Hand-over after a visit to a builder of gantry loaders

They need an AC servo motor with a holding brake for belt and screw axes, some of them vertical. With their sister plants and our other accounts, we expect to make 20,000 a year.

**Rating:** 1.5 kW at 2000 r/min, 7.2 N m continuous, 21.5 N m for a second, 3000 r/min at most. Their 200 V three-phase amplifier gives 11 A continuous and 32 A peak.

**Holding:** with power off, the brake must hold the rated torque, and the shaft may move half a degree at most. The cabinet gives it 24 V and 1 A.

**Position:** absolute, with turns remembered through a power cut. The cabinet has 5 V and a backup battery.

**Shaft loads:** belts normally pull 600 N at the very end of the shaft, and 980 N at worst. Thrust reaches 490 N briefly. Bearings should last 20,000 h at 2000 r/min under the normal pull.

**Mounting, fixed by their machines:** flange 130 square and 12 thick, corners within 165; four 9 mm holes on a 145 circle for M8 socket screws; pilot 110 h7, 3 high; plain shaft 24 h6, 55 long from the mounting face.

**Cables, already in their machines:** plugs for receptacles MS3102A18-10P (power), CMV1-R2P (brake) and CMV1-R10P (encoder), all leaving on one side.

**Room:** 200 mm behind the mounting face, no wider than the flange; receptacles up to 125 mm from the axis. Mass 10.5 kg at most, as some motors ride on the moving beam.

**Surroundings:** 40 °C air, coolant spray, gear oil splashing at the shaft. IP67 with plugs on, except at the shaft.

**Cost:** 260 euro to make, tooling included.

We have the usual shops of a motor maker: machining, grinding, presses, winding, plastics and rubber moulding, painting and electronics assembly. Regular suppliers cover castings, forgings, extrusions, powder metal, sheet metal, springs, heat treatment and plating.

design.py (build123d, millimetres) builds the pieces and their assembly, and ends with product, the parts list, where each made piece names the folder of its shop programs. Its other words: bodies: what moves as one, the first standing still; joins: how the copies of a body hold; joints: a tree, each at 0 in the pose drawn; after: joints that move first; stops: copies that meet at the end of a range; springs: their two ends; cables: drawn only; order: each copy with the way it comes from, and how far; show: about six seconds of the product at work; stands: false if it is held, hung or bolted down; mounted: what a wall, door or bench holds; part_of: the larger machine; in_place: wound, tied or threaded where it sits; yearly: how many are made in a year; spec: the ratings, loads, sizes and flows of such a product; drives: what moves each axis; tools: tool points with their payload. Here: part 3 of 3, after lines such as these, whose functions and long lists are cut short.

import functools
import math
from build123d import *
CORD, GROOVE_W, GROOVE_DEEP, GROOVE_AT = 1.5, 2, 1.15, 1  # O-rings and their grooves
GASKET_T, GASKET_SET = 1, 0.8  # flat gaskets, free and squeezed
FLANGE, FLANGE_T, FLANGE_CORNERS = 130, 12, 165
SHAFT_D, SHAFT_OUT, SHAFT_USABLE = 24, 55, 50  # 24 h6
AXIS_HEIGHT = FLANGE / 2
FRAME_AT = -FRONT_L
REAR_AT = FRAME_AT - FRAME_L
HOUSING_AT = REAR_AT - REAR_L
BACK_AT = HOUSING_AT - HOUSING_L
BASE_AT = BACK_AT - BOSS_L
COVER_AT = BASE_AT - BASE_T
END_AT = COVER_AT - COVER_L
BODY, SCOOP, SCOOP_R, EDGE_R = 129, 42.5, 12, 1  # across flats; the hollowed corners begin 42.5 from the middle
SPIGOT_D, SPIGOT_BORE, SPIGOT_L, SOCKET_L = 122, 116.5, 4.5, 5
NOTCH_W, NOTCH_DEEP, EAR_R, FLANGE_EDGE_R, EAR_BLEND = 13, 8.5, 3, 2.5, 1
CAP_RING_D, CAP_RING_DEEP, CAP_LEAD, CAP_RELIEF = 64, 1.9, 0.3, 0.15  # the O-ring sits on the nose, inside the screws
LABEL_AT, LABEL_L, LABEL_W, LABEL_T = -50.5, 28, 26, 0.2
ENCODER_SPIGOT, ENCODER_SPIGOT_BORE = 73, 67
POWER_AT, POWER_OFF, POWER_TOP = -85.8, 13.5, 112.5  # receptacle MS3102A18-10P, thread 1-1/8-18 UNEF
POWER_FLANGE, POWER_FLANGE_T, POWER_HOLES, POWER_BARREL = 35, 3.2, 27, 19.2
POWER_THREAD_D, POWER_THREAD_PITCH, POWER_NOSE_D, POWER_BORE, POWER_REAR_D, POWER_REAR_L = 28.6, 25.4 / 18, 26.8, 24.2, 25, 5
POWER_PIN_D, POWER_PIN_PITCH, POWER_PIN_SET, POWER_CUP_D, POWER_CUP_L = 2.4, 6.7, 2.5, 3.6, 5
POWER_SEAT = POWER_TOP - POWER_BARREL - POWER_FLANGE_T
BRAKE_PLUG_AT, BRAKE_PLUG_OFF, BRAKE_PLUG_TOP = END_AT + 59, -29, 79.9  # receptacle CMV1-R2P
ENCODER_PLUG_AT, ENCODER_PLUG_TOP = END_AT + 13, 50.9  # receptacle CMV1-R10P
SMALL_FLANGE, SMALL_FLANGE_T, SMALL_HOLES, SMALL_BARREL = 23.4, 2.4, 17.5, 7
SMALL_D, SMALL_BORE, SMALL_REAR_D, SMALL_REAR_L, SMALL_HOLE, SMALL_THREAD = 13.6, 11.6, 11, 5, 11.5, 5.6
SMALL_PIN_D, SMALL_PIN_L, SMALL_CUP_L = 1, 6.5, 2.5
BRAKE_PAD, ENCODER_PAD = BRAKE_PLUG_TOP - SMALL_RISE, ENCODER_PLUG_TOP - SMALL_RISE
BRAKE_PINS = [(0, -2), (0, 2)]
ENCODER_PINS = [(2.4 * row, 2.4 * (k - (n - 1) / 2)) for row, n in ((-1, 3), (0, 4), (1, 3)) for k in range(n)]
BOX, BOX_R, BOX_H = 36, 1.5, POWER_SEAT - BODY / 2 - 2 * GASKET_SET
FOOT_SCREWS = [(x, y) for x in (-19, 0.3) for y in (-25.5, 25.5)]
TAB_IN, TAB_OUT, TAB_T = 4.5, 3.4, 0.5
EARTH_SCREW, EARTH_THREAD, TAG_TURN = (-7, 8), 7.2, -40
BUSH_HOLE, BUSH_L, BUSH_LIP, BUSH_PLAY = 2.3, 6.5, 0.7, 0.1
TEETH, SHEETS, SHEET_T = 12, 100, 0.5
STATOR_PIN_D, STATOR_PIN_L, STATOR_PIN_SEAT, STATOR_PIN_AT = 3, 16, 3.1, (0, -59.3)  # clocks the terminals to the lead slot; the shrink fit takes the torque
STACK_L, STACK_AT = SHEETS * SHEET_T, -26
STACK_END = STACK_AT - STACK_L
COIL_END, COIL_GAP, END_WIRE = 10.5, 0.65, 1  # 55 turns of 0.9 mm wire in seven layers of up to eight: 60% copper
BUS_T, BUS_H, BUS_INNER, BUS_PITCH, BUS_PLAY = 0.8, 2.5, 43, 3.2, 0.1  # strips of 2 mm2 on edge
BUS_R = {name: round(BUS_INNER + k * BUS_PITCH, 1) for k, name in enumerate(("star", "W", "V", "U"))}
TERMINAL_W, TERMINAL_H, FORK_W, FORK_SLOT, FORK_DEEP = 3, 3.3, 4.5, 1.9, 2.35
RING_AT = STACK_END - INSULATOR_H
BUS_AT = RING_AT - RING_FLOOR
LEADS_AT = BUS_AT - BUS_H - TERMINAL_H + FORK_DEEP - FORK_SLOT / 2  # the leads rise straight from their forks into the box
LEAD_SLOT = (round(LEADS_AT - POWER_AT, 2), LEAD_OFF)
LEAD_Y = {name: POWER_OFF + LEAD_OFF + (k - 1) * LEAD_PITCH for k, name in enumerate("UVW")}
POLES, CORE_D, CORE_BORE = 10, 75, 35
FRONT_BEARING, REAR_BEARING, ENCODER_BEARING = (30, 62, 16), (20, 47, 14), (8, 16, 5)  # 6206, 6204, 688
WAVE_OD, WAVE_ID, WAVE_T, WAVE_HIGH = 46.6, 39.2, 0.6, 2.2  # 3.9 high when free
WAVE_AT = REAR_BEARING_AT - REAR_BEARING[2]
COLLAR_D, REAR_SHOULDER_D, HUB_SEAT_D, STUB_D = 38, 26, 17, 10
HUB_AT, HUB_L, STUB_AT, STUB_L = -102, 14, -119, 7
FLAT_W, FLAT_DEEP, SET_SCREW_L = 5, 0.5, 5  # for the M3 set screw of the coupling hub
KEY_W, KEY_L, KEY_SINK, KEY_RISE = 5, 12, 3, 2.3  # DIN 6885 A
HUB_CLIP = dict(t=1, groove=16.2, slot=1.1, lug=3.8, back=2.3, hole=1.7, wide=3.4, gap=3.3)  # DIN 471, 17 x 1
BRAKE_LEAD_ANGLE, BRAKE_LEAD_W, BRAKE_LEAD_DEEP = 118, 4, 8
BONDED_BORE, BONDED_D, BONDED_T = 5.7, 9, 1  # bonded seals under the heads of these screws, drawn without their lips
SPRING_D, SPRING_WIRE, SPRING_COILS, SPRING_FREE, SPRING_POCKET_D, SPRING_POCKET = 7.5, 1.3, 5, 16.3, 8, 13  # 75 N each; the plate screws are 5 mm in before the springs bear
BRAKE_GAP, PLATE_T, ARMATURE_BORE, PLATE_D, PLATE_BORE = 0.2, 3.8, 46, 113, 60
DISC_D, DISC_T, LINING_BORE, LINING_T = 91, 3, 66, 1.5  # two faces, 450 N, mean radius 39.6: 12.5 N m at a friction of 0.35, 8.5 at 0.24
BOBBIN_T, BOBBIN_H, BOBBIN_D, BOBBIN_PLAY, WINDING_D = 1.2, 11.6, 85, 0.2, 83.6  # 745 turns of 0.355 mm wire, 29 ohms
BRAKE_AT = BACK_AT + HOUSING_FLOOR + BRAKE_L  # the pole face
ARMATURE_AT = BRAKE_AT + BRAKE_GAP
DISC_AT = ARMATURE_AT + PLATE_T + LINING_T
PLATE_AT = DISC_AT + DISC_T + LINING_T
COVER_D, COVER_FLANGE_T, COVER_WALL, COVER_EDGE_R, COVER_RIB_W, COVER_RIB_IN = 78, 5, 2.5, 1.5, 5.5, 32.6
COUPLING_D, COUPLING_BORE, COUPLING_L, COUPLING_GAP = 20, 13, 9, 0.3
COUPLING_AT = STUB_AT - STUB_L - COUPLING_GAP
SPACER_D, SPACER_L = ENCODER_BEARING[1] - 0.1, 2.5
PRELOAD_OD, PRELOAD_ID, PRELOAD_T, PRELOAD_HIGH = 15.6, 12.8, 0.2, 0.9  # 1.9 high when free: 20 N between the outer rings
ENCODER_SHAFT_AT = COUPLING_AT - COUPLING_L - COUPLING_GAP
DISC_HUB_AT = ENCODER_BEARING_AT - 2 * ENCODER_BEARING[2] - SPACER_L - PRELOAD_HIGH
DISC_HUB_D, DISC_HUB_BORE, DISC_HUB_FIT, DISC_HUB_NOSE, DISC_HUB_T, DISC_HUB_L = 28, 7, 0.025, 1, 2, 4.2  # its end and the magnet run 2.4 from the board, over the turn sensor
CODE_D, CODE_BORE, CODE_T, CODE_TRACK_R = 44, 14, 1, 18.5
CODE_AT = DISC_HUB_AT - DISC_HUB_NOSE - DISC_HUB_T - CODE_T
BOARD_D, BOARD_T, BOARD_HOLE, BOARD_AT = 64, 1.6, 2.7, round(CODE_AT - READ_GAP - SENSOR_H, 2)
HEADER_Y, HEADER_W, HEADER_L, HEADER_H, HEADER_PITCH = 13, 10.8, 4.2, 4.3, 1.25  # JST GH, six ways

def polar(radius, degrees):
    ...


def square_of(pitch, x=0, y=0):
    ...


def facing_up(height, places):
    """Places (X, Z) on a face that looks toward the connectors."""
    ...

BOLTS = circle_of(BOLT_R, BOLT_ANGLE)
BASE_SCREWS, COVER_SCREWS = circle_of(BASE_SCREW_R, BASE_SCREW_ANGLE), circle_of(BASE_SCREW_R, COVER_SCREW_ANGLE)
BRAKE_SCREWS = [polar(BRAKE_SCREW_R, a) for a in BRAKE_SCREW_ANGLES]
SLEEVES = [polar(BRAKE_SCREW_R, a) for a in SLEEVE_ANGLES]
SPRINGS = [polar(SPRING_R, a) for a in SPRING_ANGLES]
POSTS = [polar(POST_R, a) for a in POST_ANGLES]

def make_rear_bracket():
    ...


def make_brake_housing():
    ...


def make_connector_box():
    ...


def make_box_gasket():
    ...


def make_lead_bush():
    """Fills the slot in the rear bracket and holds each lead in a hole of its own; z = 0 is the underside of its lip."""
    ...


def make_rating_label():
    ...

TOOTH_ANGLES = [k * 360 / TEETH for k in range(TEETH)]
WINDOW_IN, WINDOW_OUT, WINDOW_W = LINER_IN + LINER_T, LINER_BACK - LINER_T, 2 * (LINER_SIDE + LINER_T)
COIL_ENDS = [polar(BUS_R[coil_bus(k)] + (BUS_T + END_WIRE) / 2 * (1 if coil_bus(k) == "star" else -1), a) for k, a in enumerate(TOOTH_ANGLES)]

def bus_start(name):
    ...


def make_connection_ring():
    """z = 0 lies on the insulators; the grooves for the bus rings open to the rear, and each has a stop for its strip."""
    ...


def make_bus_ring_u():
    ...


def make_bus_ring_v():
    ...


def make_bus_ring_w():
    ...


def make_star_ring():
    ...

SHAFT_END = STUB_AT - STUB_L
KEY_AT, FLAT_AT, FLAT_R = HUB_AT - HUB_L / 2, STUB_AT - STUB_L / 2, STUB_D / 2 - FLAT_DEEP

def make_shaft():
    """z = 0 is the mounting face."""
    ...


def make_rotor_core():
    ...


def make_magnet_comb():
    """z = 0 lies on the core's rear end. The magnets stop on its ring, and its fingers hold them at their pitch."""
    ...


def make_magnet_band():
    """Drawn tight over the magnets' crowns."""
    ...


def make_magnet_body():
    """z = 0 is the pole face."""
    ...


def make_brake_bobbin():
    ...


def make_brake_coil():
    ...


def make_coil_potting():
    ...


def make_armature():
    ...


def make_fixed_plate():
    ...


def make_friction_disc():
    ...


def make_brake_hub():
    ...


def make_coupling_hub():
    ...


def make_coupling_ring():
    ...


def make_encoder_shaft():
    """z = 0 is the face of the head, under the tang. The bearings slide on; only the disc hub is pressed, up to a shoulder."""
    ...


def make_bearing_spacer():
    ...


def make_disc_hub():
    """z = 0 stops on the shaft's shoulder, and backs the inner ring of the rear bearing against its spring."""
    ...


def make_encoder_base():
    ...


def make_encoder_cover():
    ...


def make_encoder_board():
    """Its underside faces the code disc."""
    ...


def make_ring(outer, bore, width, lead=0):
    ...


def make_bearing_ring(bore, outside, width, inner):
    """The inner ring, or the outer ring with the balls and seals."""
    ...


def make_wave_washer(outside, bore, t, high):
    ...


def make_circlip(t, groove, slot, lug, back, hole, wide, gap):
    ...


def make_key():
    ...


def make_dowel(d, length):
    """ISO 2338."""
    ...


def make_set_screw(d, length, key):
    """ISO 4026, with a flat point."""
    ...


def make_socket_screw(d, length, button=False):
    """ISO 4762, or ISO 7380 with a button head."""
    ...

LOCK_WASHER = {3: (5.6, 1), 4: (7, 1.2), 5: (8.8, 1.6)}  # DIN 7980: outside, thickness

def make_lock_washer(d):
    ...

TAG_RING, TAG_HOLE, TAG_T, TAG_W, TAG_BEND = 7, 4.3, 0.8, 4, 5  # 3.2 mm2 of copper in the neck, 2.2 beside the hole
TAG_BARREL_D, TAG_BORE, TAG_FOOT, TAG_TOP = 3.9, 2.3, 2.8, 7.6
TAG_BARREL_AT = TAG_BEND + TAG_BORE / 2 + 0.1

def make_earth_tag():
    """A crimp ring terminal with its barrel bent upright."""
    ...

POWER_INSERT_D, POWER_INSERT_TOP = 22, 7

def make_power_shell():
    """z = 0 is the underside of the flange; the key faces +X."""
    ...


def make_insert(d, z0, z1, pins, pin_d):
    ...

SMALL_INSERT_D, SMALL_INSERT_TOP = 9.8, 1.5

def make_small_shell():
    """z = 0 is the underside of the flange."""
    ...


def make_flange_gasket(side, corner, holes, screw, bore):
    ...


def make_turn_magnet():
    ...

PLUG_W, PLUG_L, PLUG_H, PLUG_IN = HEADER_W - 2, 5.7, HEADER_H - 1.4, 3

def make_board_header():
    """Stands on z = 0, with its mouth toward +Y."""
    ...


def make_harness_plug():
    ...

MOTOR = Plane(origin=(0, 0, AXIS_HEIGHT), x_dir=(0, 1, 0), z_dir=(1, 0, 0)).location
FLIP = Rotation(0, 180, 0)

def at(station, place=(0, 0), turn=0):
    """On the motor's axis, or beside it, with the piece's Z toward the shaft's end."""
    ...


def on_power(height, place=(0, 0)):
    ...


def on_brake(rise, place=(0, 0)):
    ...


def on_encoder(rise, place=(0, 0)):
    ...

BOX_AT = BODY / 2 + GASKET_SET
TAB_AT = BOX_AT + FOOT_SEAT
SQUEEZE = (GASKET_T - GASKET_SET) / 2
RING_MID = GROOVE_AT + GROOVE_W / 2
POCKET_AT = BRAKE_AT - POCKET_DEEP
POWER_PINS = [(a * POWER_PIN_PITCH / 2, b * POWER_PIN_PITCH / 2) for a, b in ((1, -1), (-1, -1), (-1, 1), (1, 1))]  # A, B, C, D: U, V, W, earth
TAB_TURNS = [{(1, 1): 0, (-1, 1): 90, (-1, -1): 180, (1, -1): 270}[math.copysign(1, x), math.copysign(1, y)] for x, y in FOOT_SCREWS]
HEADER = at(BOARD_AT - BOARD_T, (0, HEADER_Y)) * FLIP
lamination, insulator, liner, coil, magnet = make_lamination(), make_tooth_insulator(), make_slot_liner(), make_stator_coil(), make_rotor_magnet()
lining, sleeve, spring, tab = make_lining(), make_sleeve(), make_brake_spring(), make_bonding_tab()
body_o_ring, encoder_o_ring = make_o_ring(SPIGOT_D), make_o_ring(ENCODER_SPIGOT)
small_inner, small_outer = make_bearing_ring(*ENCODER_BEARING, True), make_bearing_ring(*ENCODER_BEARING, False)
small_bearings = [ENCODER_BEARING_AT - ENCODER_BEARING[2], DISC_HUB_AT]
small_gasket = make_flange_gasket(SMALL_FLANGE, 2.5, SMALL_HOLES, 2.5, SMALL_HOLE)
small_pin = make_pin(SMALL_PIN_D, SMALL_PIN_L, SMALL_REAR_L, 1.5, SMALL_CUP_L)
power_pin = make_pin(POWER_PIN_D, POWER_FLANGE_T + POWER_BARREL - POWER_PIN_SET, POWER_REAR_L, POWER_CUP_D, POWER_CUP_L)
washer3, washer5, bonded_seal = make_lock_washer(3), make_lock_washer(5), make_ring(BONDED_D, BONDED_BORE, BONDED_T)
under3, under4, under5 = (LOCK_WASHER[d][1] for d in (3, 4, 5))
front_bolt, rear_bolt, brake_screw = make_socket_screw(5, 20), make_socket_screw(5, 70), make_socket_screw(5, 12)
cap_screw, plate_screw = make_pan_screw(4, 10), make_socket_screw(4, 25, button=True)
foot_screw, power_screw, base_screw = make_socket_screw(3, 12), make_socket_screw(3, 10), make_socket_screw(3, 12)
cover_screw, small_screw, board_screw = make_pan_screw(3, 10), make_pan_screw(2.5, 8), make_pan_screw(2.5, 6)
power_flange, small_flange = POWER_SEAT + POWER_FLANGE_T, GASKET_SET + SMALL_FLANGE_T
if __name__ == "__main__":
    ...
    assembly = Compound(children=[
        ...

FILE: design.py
        Location((LABEL_AT, -BODY / 2, AXIS_HEIGHT), (90, 0, 0)) * make_rating_label(),  # Rating label-1
        *[at(z) * body_o_ring for z in (FRAME_AT - RING_MID, REAR_AT + RING_MID, HOUSING_AT - RING_MID)],  # Housing O-ring
        *[at(-NOTCH_DEEP + under5, p) * front_bolt for p in BOLTS],  # Front bolt
        *[at(BACK_AT - under5, p) * FLIP * rear_bolt for p in BOLTS],  # Rear bolt
        *[at(BACK_AT - BONDED_T, p) * FLIP * brake_screw for p in BRAKE_SCREWS],  # Brake screw
        *[at(BACK_AT - BONDED_T, p) * bonded_seal for p in BRAKE_SCREWS],  # Bonded seal
        *[at(z, p) * washer5 for z in (-NOTCH_DEEP, BACK_AT - under5) for p in BOLTS],  # Lock washer M5
        *[at(STACK_AT - (k + 1) * SHEET_T) * lamination for k in range(SHEETS)],  # Lamination
        at(STACK_END, STATOR_PIN_AT) * make_dowel(STATOR_PIN_D, STATOR_PIN_L),  # Stator pin-1
        *[at(STACK_AT, turn=a) * insulator for a in TOOTH_ANGLES],  # Tooth insulator
        *[at(STACK_END, turn=a) * Rotation(180, 0, 0) * insulator for a in TOOTH_ANGLES],  # Tooth insulator
        *[at(STACK_AT - STACK_L / 2, turn=a) * Rotation(side, 0, 0) * liner for side in (0, 180) for a in TOOTH_ANGLES],  # Slot liner
        *[at(STACK_AT - STACK_L / 2, turn=a) * coil for a in TOOTH_ANGLES],  # Stator coil
        at(RING_AT) * make_connection_ring(),  # Connection ring-1
        at(BUS_AT, turn=bus_start("U")) * make_bus_ring_u(),  # Bus ring U-1
        at(BUS_AT, turn=bus_start("V")) * make_bus_ring_v(),  # Bus ring V-1
        at(BUS_AT, turn=bus_start("W")) * make_bus_ring_w(),  # Bus ring W-1
        at(BUS_AT, turn=bus_start("star")) * make_star_ring(),  # Star ring-1
        at(0) * make_shaft(),  # Shaft-1
        at(STACK_END) * make_rotor_core(),  # Rotor core-1
        at(STACK_END) * make_magnet_comb(),  # Magnet comb-1
        *[at(STACK_END, turn=a) * magnet for a in range(0, 360, 360 // POLES)],  # Rotor magnet
        at(STACK_END) * make_magnet_band(),  # Magnet band-1
        at(WAVE_AT) * make_bearing_ring(*REAR_BEARING, False),  # Rear bearing outer-1
        at(WAVE_AT) * make_bearing_ring(*REAR_BEARING, True),  # Rear bearing inner-1
        at(WAVE_AT - WAVE_HIGH) * make_wave_washer(WAVE_OD, WAVE_ID, WAVE_T, WAVE_HIGH),  # Wave washer-1
        at(REAR_AT) * make_rear_bracket(),  # Rear bracket-1
        MOTOR * facing_up(HUB_SEAT_D / 2 - KEY_SINK, [(0, KEY_AT)])[0] * Rotation(0, 0, 90) * make_key(),  # Hub key-1
        at(HUB_AT - HUB_L) * make_brake_hub(),  # Brake hub-1
        at(HUB_AT - HUB_L - HUB_CLIP["t"]) * make_circlip(**HUB_CLIP),  # Hub circlip-1
        at(HOUSING_AT) * make_brake_housing(),  # Brake housing-1
        at(BRAKE_AT) * make_magnet_body(),  # Magnet body-1
        at(POCKET_AT) * make_brake_bobbin(),  # Brake bobbin-1
        at(POCKET_AT) * make_brake_coil(),  # Brake coil-1
        at(POCKET_AT) * make_coil_potting(),  # Coil potting-1
        *[at(BRAKE_AT - SPRING_POCKET, p) * spring for p in SPRINGS],  # Brake spring
        *[at(BRAKE_AT, p) * sleeve for p in SLEEVES],  # Sleeve
        at(ARMATURE_AT) * make_armature(),  # Armature-1
        at(DISC_AT + DISC_T) * FLIP * make_friction_disc(),  # Friction disc-1
        *[at(z) * lining for z in (DISC_AT - LINING_T, DISC_AT + DISC_T)],  # Lining
        at(PLATE_AT) * make_fixed_plate(),  # Fixed plate-1
        *[at(PLATE_AT + PLATE_T, p) * plate_screw for p in SLEEVES],  # Plate screw
        at(SHAFT_END) * make_coupling_hub(),  # Coupling hub-1
        MOTOR * facing_up(FLAT_R + SET_SCREW_L, [(0, FLAT_AT)])[0] * make_set_screw(3, SET_SCREW_L, 1.5),  # Set screw-1
        at(COUPLING_AT - COUPLING_L / 2) * make_coupling_ring(),  # Coupling ring-1
        at(ENCODER_SHAFT_AT) * make_encoder_shaft(),  # Encoder shaft-1
        at(BASE_AT) * make_encoder_base(),  # Encoder base-1
        *[at(z) * encoder_o_ring for z in (BASE_AT + RING_MID, COVER_AT - RING_MID)],  # Encoder O-ring
        *[at(COVER_AT, p) * FLIP * base_screw for p in BASE_SCREWS],  # Encoder base screw
        *[at(z) * small_outer for z in small_bearings],  # Encoder bearing outer
        *[at(z) * small_inner for z in small_bearings],  # Encoder bearing inner
        at(small_bearings[0] - SPACER_L) * make_bearing_spacer(),  # Bearing spacer-1
        at(DISC_HUB_AT + ENCODER_BEARING[2]) * make_wave_washer(PRELOAD_OD, PRELOAD_ID, PRELOAD_T, PRELOAD_HIGH),  # Encoder wave washer-1
        at(DISC_HUB_AT) * make_disc_hub(),  # Disc hub-1
        at(CODE_AT) * make_ring(CODE_D, CODE_BORE, CODE_T),  # Code disc-1
        at(DISC_HUB_AT - DISC_HUB_L) * make_turn_magnet(),  # Turn magnet-1
        at(BOARD_AT) * FLIP * make_encoder_board(),  # Encoder board-1
        *[at(BOARD_AT - BOARD_T, p) * FLIP * board_screw for p in POSTS],  # Board screw
        HEADER * make_board_header(),  # Board header-1
        HEADER * Location((0, HEADER_L / 2 - PLUG_IN, HEADER_H / 2)) * make_harness_plug(),  # Harness plug-1
        at(COVER_AT) * make_encoder_cover(),  # Encoder cover-1
        *[at(COVER_AT - COVER_FLANGE_T, p) * FLIP * cover_screw for p in COVER_SCREWS],  # Encoder cover screw
        *[on(-SQUEEZE) * small_gasket for on in (on_brake, on_encoder)],  # Small gasket
        on_brake(GASKET_SET) * make_small_shell(),  # Brake receptacle-1
        on_brake(GASKET_SET) * make_insert(SMALL_INSERT_D, -SMALL_REAR_L, SMALL_INSERT_TOP, BRAKE_PINS, SMALL_PIN_D),  # Brake insert-1
        *[on_brake(GASKET_SET, p) * small_pin for p in BRAKE_PINS],  # Brake pin
        on_encoder(GASKET_SET) * make_small_shell(),  # Encoder receptacle-1
        on_encoder(GASKET_SET) * make_insert(SMALL_INSERT_D, -SMALL_REAR_L, SMALL_INSERT_TOP, ENCODER_PINS, SMALL_PIN_D),  # Encoder insert-1
        *[on_encoder(GASKET_SET, p) * small_pin for p in ENCODER_PINS],  # Encoder pin
        *[on(small_flange, p) * small_screw for on in (on_brake, on_encoder) for p in square_of(SMALL_HOLES)],  # Small receptacle screw
        on_power(BODY / 2, LEAD_SLOT) * Rotation(0, 0, 90) * make_lead_bush(),  # Lead bush-1
        on_power(BODY / 2, EARTH_SCREW) * Rotation(0, 0, TAG_TURN) * make_earth_tag(),  # Earth tag-1
        on_power(BODY / 2 + TAG_T, EARTH_SCREW) * make_lock_washer(4),  # Lock washer M4-1
        on_power(BODY / 2 + TAG_T + under4, EARTH_SCREW) * make_socket_screw(4, 8),  # Earth screw-1
        on_power(BODY / 2 - SQUEEZE) * make_box_gasket(),  # Box gasket-1
        on_power(BOX_AT) * make_connector_box(),  # Connector box-1
        *[on_power(TAB_AT, p) * Rotation(0, 0, turn) * tab for p, turn in zip(FOOT_SCREWS, TAB_TURNS)],  # Bonding tab
        *[on_power(TAB_AT + TAB_T + under3, p) * foot_screw for p in FOOT_SCREWS],  # Foot screw
        on_power(BOX_AT + BOX_H - SQUEEZE) * make_flange_gasket(POWER_FLANGE, 4, POWER_HOLES, 3, POWER_REAR_D + 0.5),  # Power gasket-1
        on_power(POWER_SEAT) * make_power_shell(),  # Power receptacle-1

        on_power(POWER_SEAT) * make_insert(POWER_INSERT_D, -POWER_REAR_L, POWER_INSERT_TOP, POWER_PINS, POWER_PIN_D),  # Power insert-1
        *[on_power(POWER_SEAT, p) * power_pin for p in POWER_PINS],  # Power pin
        *[on_power(power_flange + under3, p) * power_screw for p in square_of(POWER_HOLES)],  # Power receptacle screw
        *[on_power(z, p) * washer3 for z, places in ((TAB_AT + TAB_T, FOOT_SCREWS), (power_flange, square_of(POWER_HOLES))) for p in places],  # Lock washer M3
    ])

# ================================================================ product
def spot(station, place):
    """A place beside the motor's axis, in the product's frame."""
    return [round(station, 2), round(place[0], 2), round(place[1] + AXIS_HEIGHT, 2)]


def wire(d, colour, *points):
    return {"d": d, "finish": colour + " plastic" if colour != "copper" else colour, "through": [["stator", p, way] for p, way in points]}


def copies(name, count):
    return [f"{name}-{k + 1}" for k in range(count)]


UP, DOWN, FORE, AFT, NEAR = [0, 0, 1], [0, 0, -1], [1, 0, 0], [-1, 0, 0], [0, -1, 0]
LEAD_D, BRAKE_LEAD_D, BRAKE_LEAD_PITCH = 2.2, 1.3, 1.6  # 2 mm2 and 0.5 mm2, ETFE
# Each lead has a loop, so that its receptacle or cover can be lifted off to be soldered or plugged
# (along, across, height) from the receptacle's axis
POWER_LOOPS = {
    "U": [(-7, -8.8, 76.2), (-10.6, -2.8, 81.6), (-10.2, 8, 78), (3.4, 11.8, 70.8), (7.6, 2.4, 70.6)],
    "V": [(-4.8, 4.8, 78.8), (2.4, 11.8, 77.8), (10.6, 8.4, 75.2), (12.2, 0.2, 71.8), (5, -4.8, 70.6)],
    "W": [(-9.8, 2, 78.6), (-4.6, 10.6, 83.6), (6.2, 10.2, 79.6), (10.2, -7.2, 83.2), (0.8, -10.2, 69.4)],
    "earth": [(7.4, 7.4, 83.4), (13.6, -1.4, 82.2), (4.8, -8.4, 79.6), (-13.2, 3.6, 82.6), (-6.4, 8.6, 71.6)],
}
BRAKE_LOOPS = [[(-0.5, 6, 41), (5, -2.5, 59), (-5.5, -3.5, 54), (-3.5, 0, 48.5), (2, 2, 51)], [(2.5, 5, 47.5), (3.5, -0.5, 56.5), (-1, -6, 54), (-6, -1.5, 48.5), (-4.5, 5, 52)]]
HARNESS_AT, HARNESS_R, HARNESS_MIDDLE, HARNESS_TOP = ENCODER_PLUG_AT - 3, 17, (3, 7), (9, 26)


def in_box(along, across, height):
    return spot(POWER_AT + along, (POWER_OFF + across, height))


def under_brake_plug(along, across, height):
    return spot(BRAKE_PLUG_AT + along, (BRAKE_PLUG_OFF + across, height))


def looped(start, way, loop, cup):
    """A smooth run from start through the places of a loop, and up into a solder cup."""
    places = [start, *loop, cup]
    chords = [(Vector(b) - Vector(a)).normalized() for a, b in zip(places, places[1:])]
    return zip(places, [way, *([round(v, 2) for v in a + b] for a, b in zip(chords, chords[1:])), UP])


POWER_CUPS = [in_box(*pin, POWER_SEAT - POWER_REAR_L - POWER_CUP_L) for pin in POWER_PINS]
SMALL_CUP_DROP = SMALL_REAR_L + SMALL_CUP_L - GASKET_SET
cables = []
for k, (phase, colour) in enumerate((("U", "red"), ("V", "white"), ("W", "black"))):
    y = LEAD_Y[phase]
    cables.append(wire(LEAD_D, colour, (spot(LEADS_AT, (y, math.sqrt((BUS_R[phase] + BUS_T / 2) ** 2 - y**2))), UP),
                       *looped(spot(LEADS_AT, (y, BODY / 2 + BUSH_LIP)), UP, [in_box(*p) for p in POWER_LOOPS[phase]], POWER_CUPS[k])))
TAG_MOUTH = in_box(*(a + b for a, b in zip(EARTH_SCREW, polar(TAG_BARREL_AT, TAG_TURN))), BODY / 2 + TAG_TOP)
cables.append(wire(LEAD_D, "green", *looped(TAG_MOUTH, UP, [in_box(*p) for p in POWER_LOOPS["earth"]], POWER_CUPS[3])))
for place in COIL_ENDS:  # each coil's end rises through the connection ring to the tip of its terminal
    cables.append(wire(END_WIRE, "copper", (spot(STACK_END - COIL_END + 0.5, place), AFT), (spot(BUS_AT - BUS_H - TERMINAL_H, place), AFT)))
for a in TOOTH_ANGLES[::2]:  # the wire runs on from the first coil of a pair to the second
    ends = [spot(STACK_AT + COIL_END - 2, polar((WINDOW_IN + WINDOW_OUT) / 2 + 1, a + turn)) for turn in (9, 21)]
    way = [0, *polar(1, a + 105)]
    cables.append(wire(END_WIRE, "copper", (ends[0], way), (ends[1], way)))
for k, pin in enumerate(BRAKE_PINS):
    start = [a + b for a, b in zip(polar(WINDING_D / 2, BRAKE_LEAD_ANGLE), polar(BRAKE_LEAD_PITCH * (0.5 - k), BRAKE_LEAD_ANGLE + 90))]
    cup = under_brake_plug(*pin, BRAKE_PAD - SMALL_CUP_DROP)
    cables.append(wire(BRAKE_LEAD_D, "yellow", *looped(spot(BRAKE_PLUG_AT, start), [0, *polar(1, BRAKE_LEAD_ANGLE)], [under_brake_plug(*p) for p in BRAKE_LOOPS[k]], cup)))
for k, (pin, colour) in enumerate(zip((0, 4, 1, 8, 5, 9), ("red", "black", "blue", "white", "orange", "green"))):  # 5 V, ground, serial pair, battery, shield
    (x, y), side, plug = ENCODER_PINS[pin], (k - 2.5) * HEADER_PITCH, BOARD_AT - BOARD_T - HEADER_H / 2
    loop = [(spot(HARNESS_AT, [a + b for a, b in zip(HARNESS_MIDDLE, polar(HARNESS_R - side, angle))]), [0, *polar(1, angle - 90)]) for angle in (0, -90, -180)]
    cables.append(wire(0.8, colour, (spot(plug, (side, HEADER_Y + HEADER_L / 2 - PLUG_IN + PLUG_L)), UP), (spot(plug, (HARNESS_TOP[0], HARNESS_TOP[1] - side)), [0, 1, 0]), *loop,
                       (spot(ENCODER_PLUG_AT + x, (y, ENCODER_PAD - SMALL_CUP_DROP)), UP)))


def made(folder, material, finish, **more):
    return {"folder": folder, "material": material, "finish": finish, **more}


def bought(name, material, finish, grams, **more):
    return {"bought": name, "material": material, "finish": finish, "grams": grams, **more}


def screw(name):
    return {"bought": name, "finish": "zinc steel"}


def lock_washer(d):
    outside, t = LOCK_WASHER[d]
    return bought(f"spring lock washer M{d}, DIN 7980, square section, {d + 0.1} x {outside} x {t}", "zinc steel", "zinc steel", round(0.0034 * d**3, 2))


def o_ring(d):
    return {"bought": f"ORING {d - 2 * CORD:g}x{CORD}", "material": "rubber NBR", "finish": "black rubber"}


def put(names, way, travel):
    return {"put": [names] if isinstance(names, str) else list(names), "from": way, "travel": travel}


def group(name, *steps):
    return {"group": name, "steps": list(steps)}


def first(*names):
    return {"put": list(names)}


def radial(angle):
    return [0, *polar(1, angle)]


DIE_CAST, BLACK = "aluminium A380", "#1d1f23 paint"
POWER_RECEPTACLE = "box receptacle MS3102A18-10P, 4 pins, 500 V, 23 A"
BRAKE_RECEPTACLE, ENCODER_RECEPTACLE = "panel receptacle CMV1-R2P, 2 pins, 200 V, 10 A", "panel receptacle CMV1-R10P, 10 pins, 200 V, 3 A"
GREASE = "polyurea grease 115 mm2/s for 160 C"
BEARING_6206, BEARING_6204 = f"deep-groove ball bearing 6206-2RS C3, 30 x 62 x 16, {GREASE}", f"deep-groove ball bearing 6204-2RS C3, 20 x 47 x 14, {GREASE}"
SHEET_NAMES, INSULATORS, COILS, MAGNETS = copies("Lamination", SHEETS), copies("Tooth insulator", 2 * TEETH), copies("Stator coil", TEETH), copies("Rotor magnet", POLES)
LINERS = copies("Slot liner", 2 * TEETH)
BUS_RINGS = ["Bus ring U-1", "Bus ring V-1", "Bus ring W-1", "Star ring-1"]
WASHERS_M3, WASHERS_M5, SMALL_SCREWS = copies("Lock washer M3", 8), copies("Lock washer M5", 8), copies("Small receptacle screw", 8)

product = {
    "name": "AC servo motor with brake, 1.5 kW, 2000 r/min",
    "yearly": 20000,
    "part_of": "servo axis of a machine or robot",
    "stands": False,
    "mounted": ["Front bracket-1"],
    "pieces": {
        # Machined faces are masked from the paint, so the pilot and all joint faces are bright; each piece has one finish
        "Front bracket": made("front_bracket", "aluminium A356", BLACK),
        "Bearing cover": made("bearing_cover", DIE_CAST, "aluminium"),
        "Frame": made("frame", "aluminium 6063-T6", BLACK),
        "Rear bracket": made("rear_bracket", DIE_CAST, BLACK),
        "Brake housing": made("brake_housing", DIE_CAST, BLACK),
        "Connector box": made("connector_box", DIE_CAST, BLACK),
        "Encoder base": made("encoder_base", DIE_CAST, BLACK),
        "Encoder cover": made("encoder_cover", DIE_CAST, "#2a2c2f paint"),
        "Box gasket": made("box_gasket", "rubber NBR", "black rubber"),
        "Lead bush": made("lead_bush", "rubber NBR", "black rubber"),
        "Bonding tab": made("bonding_tab", "stainless steel 304", "stainless steel"),
        "Rating label": made("rating_label", "PET", "light grey plastic"),
        "Lamination": made("lamination", "electrical steel M400-50A", "grey steel"),
        "Tooth insulator": made("tooth_insulator", "PPS-GF40", "#e3d5ae plastic"),
        "Connection ring": made("connection_ring", "PPS-GF40", "#e3d5ae plastic"),
        "Bus ring U": made("bus_ring_u", "copper", "copper"),
        "Bus ring V": made("bus_ring_v", "copper", "copper"),
        "Bus ring W": made("bus_ring_w", "copper", "copper"),
        "Star ring": made("star_ring", "copper", "copper"),
        "Shaft": made("shaft", "steel C45", "bright steel"),
        "Rotor core": made("rotor_core", "structural steel S355", "steel"),
        "Magnet comb": made("magnet_comb", "PPS-GF40", "#e3d5ae plastic"),
        "Magnet body": made("magnet_body", "mild steel S235", "zinc steel"),
        "Brake bobbin": made("brake_bobbin", "PBT-GF30 V0", "white plastic"),
        "Brake spring": made("brake_spring", "spring steel", "blackened steel"),
        "Sleeve": made("sleeve", "stainless steel 303", "stainless steel"),
        "Armature": made("armature", "steel DC01", "nickel"),
        "Fixed plate": made("fixed_plate", "steel DC01", "nickel"),
        "Friction disc": made("friction_disc", "sintered stainless steel", "stainless steel"),
        "Lining": made("lining", "bakelite", "#4a3a2c plastic"),
        "Brake hub": made("brake_hub", "sintered steel", "steel"),
        "Coupling hub": made("coupling_hub", "sintered steel", "steel"),
        "Coupling ring": made("coupling_ring", "PPSU", "black plastic"),  # greased; it runs as hot as the shaft
        "Encoder shaft": made("encoder_shaft", "stainless steel 303", "stainless steel"),
        "Bearing spacer": made("bearing_spacer", "aluminium 6061-T6", "aluminium"),
        "Disc hub": made("disc_hub", "aluminium 7075-T6", "aluminium"),
        "Encoder board": made("encoder_board", "FR4", "green plastic"),
        "Stator coil": bought("enamelled copper winding wire 0.9 mm, class F, 55 turns, 0.23 ohm", "copper", "copper", 49),
        "Slot liner": bought("slot insulation, polyester film class F, 0.25 x 64, from the reel", "PET", "white plastic", 0.7),  # cut and creased by the machine that inserts it
        "Brake coil": bought("enamelled copper winding wire 0.355 mm, class F, 745 turns, 24 V 20 W", "copper", "copper", 150),
        "Coil potting": bought("epoxy potting resin, class F", "epoxy", "#6b4226 plastic", 3),
        "Rotor magnet": bought("NdFeB arc magnet N42SH 22.2 x 3.2 x 50, coated", "NdFeB", "nickel", 24.1),
        "Magnet band": bought("aramid banding tape with epoxy, 0.2 mm", "aramid", "#d9cf8e plastic", 3.5),
        "Front bearing outer": bought(BEARING_6206, "bearing steel 100Cr6", "bright steel", 145),
        "Front bearing inner": bought(BEARING_6206, "bearing steel 100Cr6", "bright steel", 55),
        "Rear bearing outer": bought(BEARING_6204, "bearing steel 100Cr6", "bright steel", 77),
        "Rear bearing inner": bought(BEARING_6204, "bearing steel 100Cr6", "bright steel", 29),
        "Encoder bearing outer": {"bought": "BEARING 688"},
        "Encoder bearing inner": {"bought": "BEARING 688"},
        "Oil seal": bought("rotary shaft seal 30 x 45 x 7, type A, fkm", "rubber FKM", "black rubber", 14),
        "Wave washer": bought("wave spring washer for bearing 6204, 46.6 x 39.2 x 0.6, 90 N", "spring steel", "bright steel", 2.3, flexible=True),
        "Encoder wave washer": bought("wave spring washer for bearing 625, 15.6 x 12.8 x 0.2, 20 N", "spring steel", "bright steel", 0.1, flexible=True),
        "Front circlip": bought("shaft circlip DIN 471 30 x 1.5, groove 28.6 x 1.6", "spring steel", "blackened spring steel", 3.2),
        "Hub circlip": bought("shaft circlip DIN 471 17 x 1, groove 16.2 x 1.1", "spring steel", "blackened spring steel", 0.8),
        "Stator pin": {"bought": f"ISO2338 {STATOR_PIN_D}x{STATOR_PIN_L}"},
        "Hub key": bought("parallel key DIN6885 A 5 x 5 x 12, steel C45", "steel C45", "bright steel", 2.1),
        "Housing O-ring": o_ring(SPIGOT_D),
        "Cover O-ring": o_ring(CAP_RING_D),
        "Encoder O-ring": o_ring(ENCODER_SPIGOT),
        "Bonded seal": bought("bonded seal M5, 5.7 x 9 x 1, steel ring with nitrile lip", "zinc steel", "zinc steel", 0.2),
        "Code disc": bought("chrome-on-glass absolute code disc 44 x 14 x 1", "glass", "chrome", 3.4),
        "Turn magnet": bought("NdFeB disc magnet N35H 5 x 2, magnetised across its diameter", "NdFeB", "nickel", 0.3),
        "Board header": bought("JST GH header SM06B-GHS-TB, 6 ways", "PA6-GF30", "ivory plastic", 0.2),
        "Harness plug": bought("JST GH plug GHR-06V-S, 6 ways, keyed", "PA6", "white plastic", 0.2),
        "Power receptacle": bought(POWER_RECEPTACLE, "aluminium", "#2b2e33 paint", 17),
        "Power insert": bought(POWER_RECEPTACLE, "PBT-GF30", "black plastic", 7),
        "Power pin": bought(POWER_RECEPTACLE, "brass", "silver", 1.2),
        "Power gasket": bought("flange gasket for MS3102 size 18, 1 mm", "rubber NBR", "black rubber", 0.8),
        "Brake receptacle": bought(BRAKE_RECEPTACLE, "zinc", "nickel", 9),
        "Brake insert": bought(BRAKE_RECEPTACLE, "PBT-GF30", "black plastic", 0.7),
        "Brake pin": bought(BRAKE_RECEPTACLE, "brass", "gold", 0.1),
        "Encoder receptacle": bought(ENCODER_RECEPTACLE, "zinc", "nickel", 9),
        "Encoder insert": bought(ENCODER_RECEPTACLE, "PBT-GF30", "black plastic", 0.7),
        "Encoder pin": bought(ENCODER_RECEPTACLE, "brass", "gold", 0.1),
        "Small gasket": bought("flange gasket for CMV1, 1 mm", "rubber NBR", "black rubber", 0.5),
        "Earth tag": bought("crimp ring terminal M4 for 1.5 to 2.5 mm2, bare, angled 90 deg, 27 A", "copper, tinned", "tin", 0.7),
        # Screws that have no lock washer go in with thread-locking compound
        "Front bolt": screw("ISO4762 M5x20"),
        "Rear bolt": screw("ISO4762 M5x70"),
        "Brake screw": screw("ISO4762 M5x12"),
        "Plate screw": screw("ISO7380 M4x25"),
        "Bearing cover screw": screw("ISO7045 M4x10"),
        "Earth screw": screw("ISO4762 M4x8"),
        "Foot screw": screw("ISO4762 M3x12"),
        "Power receptacle screw": screw("ISO4762 M3x10"),
        "Encoder base screw": screw("ISO4762 M3x12"),
        "Encoder cover screw": screw("ISO7045 M3x10"),
        "Small receptacle screw": screw("ISO7045 M2.5x8"),
        "Board screw": screw("ISO7045 M2.5x6"),
        "Set screw": screw(f"ISO4026 M3x{SET_SCREW_L}"),
        "Lock washer M3": lock_washer(3),
        "Lock washer M4": lock_washer(4),
        "Lock washer M5": lock_washer(5),
    },
    "bodies": {
        "stator": ["Front bracket-1"],
        "rotor": ["Shaft-1", "Rotor core-1", "Magnet comb-1", *MAGNETS, "Magnet band-1", "Front bearing inner-1", "Rear bearing inner-1", "Front circlip-1", "Hub key-1", "Brake hub-1", "Hub circlip-1",
                  "Friction disc-1", "Lining-1", "Lining-2", "Coupling hub-1", "Set screw-1", "Coupling ring-1", "Encoder shaft-1", *copies("Encoder bearing inner", 2), "Disc hub-1", "Code disc-1", "Turn magnet-1"],
        "armature": ["Armature-1"],
    },
    "joins": [
        *[[a, b, "weld"] for a, b in zip(SHEET_NAMES, SHEET_NAMES[1:])],  # laser seams in the grooves of the stack's back, the last of them along the joint that closes the ring
        *[[sheet, "Frame-1", "press"] for sheet in SHEET_NAMES],  # the frame is shrunk on
        ["Stator pin-1", "Frame-1", "glue"],  # retaining compound
        *[[name, SHEET_NAMES[0 if k < TEETH else -1], "glue"] for k, name in enumerate(INSULATORS)],  # impregnating varnish
        *[[COILS[k % TEETH], name, "tie"] for k, name in enumerate(INSULATORS)],  # wound on, and varnished
        *[[COILS[k % TEETH], name, "glue"] for k, name in enumerate(LINERS)],  # impregnating varnish
        *[["Connection ring-1", name, "glue"] for name in INSULATORS[TEETH:]],
        *[[name, "Connection ring-1", "glue"] for name in BUS_RINGS],  # varnished in, once the coil ends are welded to their terminals and the leads are fused into their forks
        ["Rating label-1", "Frame-1", "glue"],
        ["Oil seal-1", "Bearing cover-1", "press"],
        ["Lead bush-1", "Rear bracket-1", "glue"],  # sealant, which holds the leads in it too
        ["Rotor core-1", "Shaft-1", "press"],  # shrunk on
        *[[name, "Rotor core-1", "glue"] for name in ["Magnet comb-1", *MAGNETS]],
        *[["Magnet band-1", name, "tie"] for name in MAGNETS],
        ["Front bearing inner-1", "Shaft-1", "press"],
        ["Rear bearing inner-1", "Shaft-1", "press"],
        ["Front circlip-1", "Shaft-1", "snap"],
        ["Hub circlip-1", "Shaft-1", "snap"],
        ["Lining-1", "Friction disc-1", "glue"],
        ["Lining-2", "Friction disc-1", "glue"],
        ["Brake coil-1", "Brake bobbin-1", "tie"],
        ["Coil potting-1", "Brake bobbin-1", "glue"],
        ["Brake bobbin-1", "Magnet body-1", "glue"],
        # All four rings are slip fits; their retaining compound cures while the wave washer holds the preload
        *[[name, "Encoder base-1", "glue"] for name in copies("Encoder bearing outer", 2)],
        *[[name, "Encoder shaft-1", "glue"] for name in copies("Encoder bearing inner", 2)],
        ["Disc hub-1", "Encoder shaft-1", "press"],
        ["Code disc-1", "Disc hub-1", "glue"],
        ["Turn magnet-1", "Encoder shaft-1", "glue"],
        ["Board header-1", "Encoder board-1", "solder"],
        ["Harness plug-1", "Board header-1", "press"],
        # Each receptacle comes from its maker with its insert and pins locked in
        *[[f"{name} insert-1", f"{name} receptacle-1", "press"] for name in ("Power", "Brake", "Encoder")],
        *[[pin, f"{name} insert-1", "press"] for name, count in (("Power", 4), ("Brake", 2), ("Encoder", 10)) for pin in copies(f"{name} pin", count)],
    ],
    "joints": [
        # The brake coil moves the armature, with 800 N when hot against 450 N of springs; it is switched, and is not listed as a drive
        {"name": "brake", "type": "slide", "on": "stator", "moves": "armature", "at": spot(ARMATURE_AT, (0, 0)), "axis": AFT, "range": [0, BRAKE_GAP]},
        {"name": "shaft", "type": "hinge", "on": "stator", "moves": "rotor", "at": spot(0, (0, 0)), "axis": FORE, "after": {"brake": BRAKE_GAP}},
    ],
    "stops": [
        {"joint": "brake", "at": 0, "between": ["Armature-1", "Lining-1"]},
        {"joint": "brake", "at": BRAKE_GAP, "between": ["Armature-1", "Magnet body-1"]},
    ],
    "springs": [{"copy": f"Brake spring-{k + 1}", "from": ["stator", spot(BRAKE_AT - SPRING_POCKET, p)], "to": ["armature", spot(ARMATURE_AT, p)]} for k, p in enumerate(SPRINGS)],
    "drives": [
        {"joint": "shaft", "by": ["Stator coil-1", "Rotor magnet-1"], "rated": 7.2, "peak": 21.5, "speed": 18000, "brake": True},  # 0.77 N m per A; 2000 r/min rated, 3000 at most
    ],
    "tools": [{"on": "Shaft-1", "at": spot(SHAFT_OUT, (0, 0)), "payload_kg": 100}],  # 980 N across the shaft's end is the limit, with a basic bearing life of 8,500 h at rated speed, and over 20,000 h in clean grease
    # Supply rails, all from the amplifier's cabinet:
    #   motor    three phases, 200 V class, 9.4 A rated and 29 A peak for a second: power pins A, B, C, 2 mm2 leads, bus rings U, V, W, coils, star ring
    #   earth    power pin D, 2 mm2 lead, crimped ring terminal on the bare seat of the rear bracket
    #   brake    24 V, 0.83 A, through the amplifier's brake relay and the emergency stop: two brake pins, 0.5 mm2 leads, brake coil
    #   encoder  5 V, 0.15 A, and 3.6 V from the battery, with the RS-485 pair and the shield: six encoder pins, harness plug, encoder board
    # Breaker, fuses and overload trip are in the cabinet, and the encoder reports its own temperature there.
    # The stop button takes the amplifier's torque off and opens the brake's circuit, so that the springs apply the brake.
    "cables": cables,
    "order": [
        group("wound stator",
              first(SHEET_NAMES[0]),
              *[put(sheet, AFT, 10) for sheet in SHEET_NAMES[1:]],
              put(LINERS[:TEETH], AFT, 70),
              put(LINERS[TEETH:], AFT, 70),
              put(INSULATORS[:TEETH], FORE, 40),
              put(INSULATORS[TEETH:], AFT, 40),
              {"put": COILS, "in_place": "wound"},  # with the core opened flat on its hinges and the liners open; then the flaps are folded over, and the ring is closed and welded
              put("Connection ring-1", AFT, 20),
              put(BUS_RINGS, AFT, 20)),
        group("framed stator", first("Frame-1"), put("@wound stator", AFT, 90), put("Stator pin-1", AFT, 30)),  # then both sockets are finished, true to the stator's bore
        group("magnet rotor",
              first("Shaft-1"),
              put("Rotor core-1", AFT, 110),
              put("Magnet comb-1", AFT, 70),
              *[put(name, radial(k * 360 / POLES), 20) for k, name in enumerate(MAGNETS)],
              {"put": ["Magnet band-1"], "in_place": "wound"},  # then the rotor is balanced to G2.5 in two planes, with putty in the core's recesses
              put(["Rear bearing outer-1", "Rear bearing inner-1"], AFT, 60)),
        group("sealed cover", first("Bearing cover-1"), put("Oil seal-1", FORE, 20), put("Cover O-ring-1", AFT, 20)),
        group("lined disc", first("Friction disc-1"), put("Lining-1", AFT, 10), put("Lining-2", FORE, 10)),
        group("wound bobbin", first("Brake bobbin-1"), {"put": ["Brake coil-1"], "in_place": "wound"}),
        group("brake",
              first("Magnet body-1"),
              put("@wound bobbin", FORE, 30),
              {"put": ["Coil potting-1"], "in_place": "poured"},
              put(copies("Sleeve", 3), FORE, 30),
              put(copies("Brake spring", 6), FORE, 30),
              put("Armature-1", FORE, 30),
              put("@lined disc", FORE, 30),
              put("Fixed plate-1", FORE, 30),
              put(copies("Plate screw", 3), FORE, 30)),
        group("housed brake", first("Brake housing-1"), put("@brake", FORE, 50), put(copies("Bonded seal", 3), AFT, 20), put(copies("Brake screw", 3), AFT, 20),
              put("Small gasket-1", UP, 20), put(["Brake receptacle-1", "Brake insert-1", *copies("Brake pin", 2)], UP, 20), put(SMALL_SCREWS[:4], UP, 20)),
        group("board", first("Encoder board-1"), put("Board header-1", AFT, 10)),
        group("encoder",
              first("Encoder base-1"),
              put(["Encoder bearing outer-1", "Encoder bearing inner-1"], AFT, 30),
              put("Bearing spacer-1", AFT, 30),
              put("Encoder wave washer-1", AFT, 30),
              put(["Encoder bearing outer-2", "Encoder bearing inner-2"], AFT, 30),
              put("Encoder shaft-1", FORE, 40),
              put("Disc hub-1", AFT, 20),  # pressed against the shaft's head, so that no force passes through the balls
              put("Code disc-1", AFT, 20),  # its track is centred to 0.003 on the turning spindle, within the pilot's play, before the glue is cured by light
              put("Turn magnet-1", AFT, 20),
              put("@board", AFT, 20),
              put(copies("Board screw", 3), AFT, 20),
              put("Encoder O-ring-1", FORE, 20),
              put("Encoder O-ring-2", AFT, 30)),
        group("wired cover", first("Encoder cover-1"), put("Small gasket-2", UP, 20),
              put(["Encoder receptacle-1", "Encoder insert-1", *copies("Encoder pin", 10)], UP, 20), put(SMALL_SCREWS[4:], UP, 20)),
        group("sealed bracket", first("Rear bracket-1"), put("Housing O-ring-2", FORE, 20), put("Housing O-ring-3", AFT, 20), put("Wave washer-1", FORE, 30)),
        first("Front bracket-1"),
        put("Housing O-ring-1", AFT, 20),
        put(["Front bearing outer-1", "Front bearing inner-1"], FORE, 40),
        put("@magnet rotor", AFT, 90),
        put("Front circlip-1", FORE, 70),
        put("@sealed cover", FORE, 70),
        put(copies("Bearing cover screw", 4), FORE, 20),
        put("@framed stator", AFT, 120),
        put(WASHERS_M5[:4], FORE, 20),
        put(copies("Front bolt", 4), FORE, 30),
        put("@sealed bracket", AFT, 60),  # the three leads are led through its open slot first, and drawn out as it comes home
        put("Lead bush-1", UP, 20),
        put("Hub key-1", UP, 10),
        put("Brake hub-1", AFT, 40),
        put("Hub circlip-1", AFT, 20),
        put("Coupling hub-1", AFT, 20),
        put("Set screw-1", UP, 10),
        put("@housed brake", AFT, 50),  # with 24 V on its receptacle and the shaft turning slowly, so that the disc finds the teeth of the hub
        put(WASHERS_M5[4:], AFT, 20),
        put(copies("Rear bolt", 4), AFT, 80),
        put("Coupling ring-1", AFT, 30),
        put("@encoder", AFT, 30),
        put(copies("Encoder base screw", 4), AFT, 30),
        put("Harness plug-1", UP, 10),  # it hangs on its loop from the open cover
        put("@wired cover", AFT, 40),
        put(copies("Encoder cover screw", 4), AFT, 40),
        put("Earth tag-1", UP, 20),
        put("Lock washer M4-1", UP, 20),
        put("Earth screw-1", UP, 20),
        put("Box gasket-1", UP, 20),
        put("Connector box-1", UP, 30),
        put(copies("Bonding tab", 4), UP, 30),
        put(WASHERS_M3[:4], UP, 30),
        put(copies("Foot screw", 4), UP, 30),
        put("Power gasket-1", UP, 20),
        put(["Power receptacle-1", "Power insert-1", *copies("Power pin", 4)], UP, 20),
        put(WASHERS_M3[4:], UP, 30),
        put(copies("Power receptacle screw", 4), UP, 30),
        put("Rating label-1", NEAR, 10),
    ],
    "show": [
        {"move": {"brake": BRAKE_GAP}, "seconds": 0.6},
        {"move": {"shaft": 90}, "seconds": 0.8},
        {"move": {"shaft": 1170}, "seconds": 2.4},
        {"move": {"shaft": 720}, "seconds": 1.6},
        {"move": {"brake": 0}, "seconds": 0.6},
    ],
    "spec": {
        "size": [SHAFT_OUT - END_AT, FLANGE, AXIS_HEIGHT + POWER_TOP],
        "grams": 9300,
        "volts": 200,
        "watts": 1500,
        "ip": 67,  # with the plugs on, and not at the shaft, whose seal only keeps out oil and splashes
        "mates": [["Front bracket-1", "PCD 145"]],
        "loads": [
            {"on": "Shaft-1", "newtons": 980, "way": DOWN, "at": spot(SHAFT_OUT, (0, 0))},
            {"on": "Shaft-1", "newtons": 490, "way": AFT, "at": spot(SHAFT_OUT, (0, 0))},
            {"joint": "shaft", "newton_metres": 21.5},
        ],
    },
}
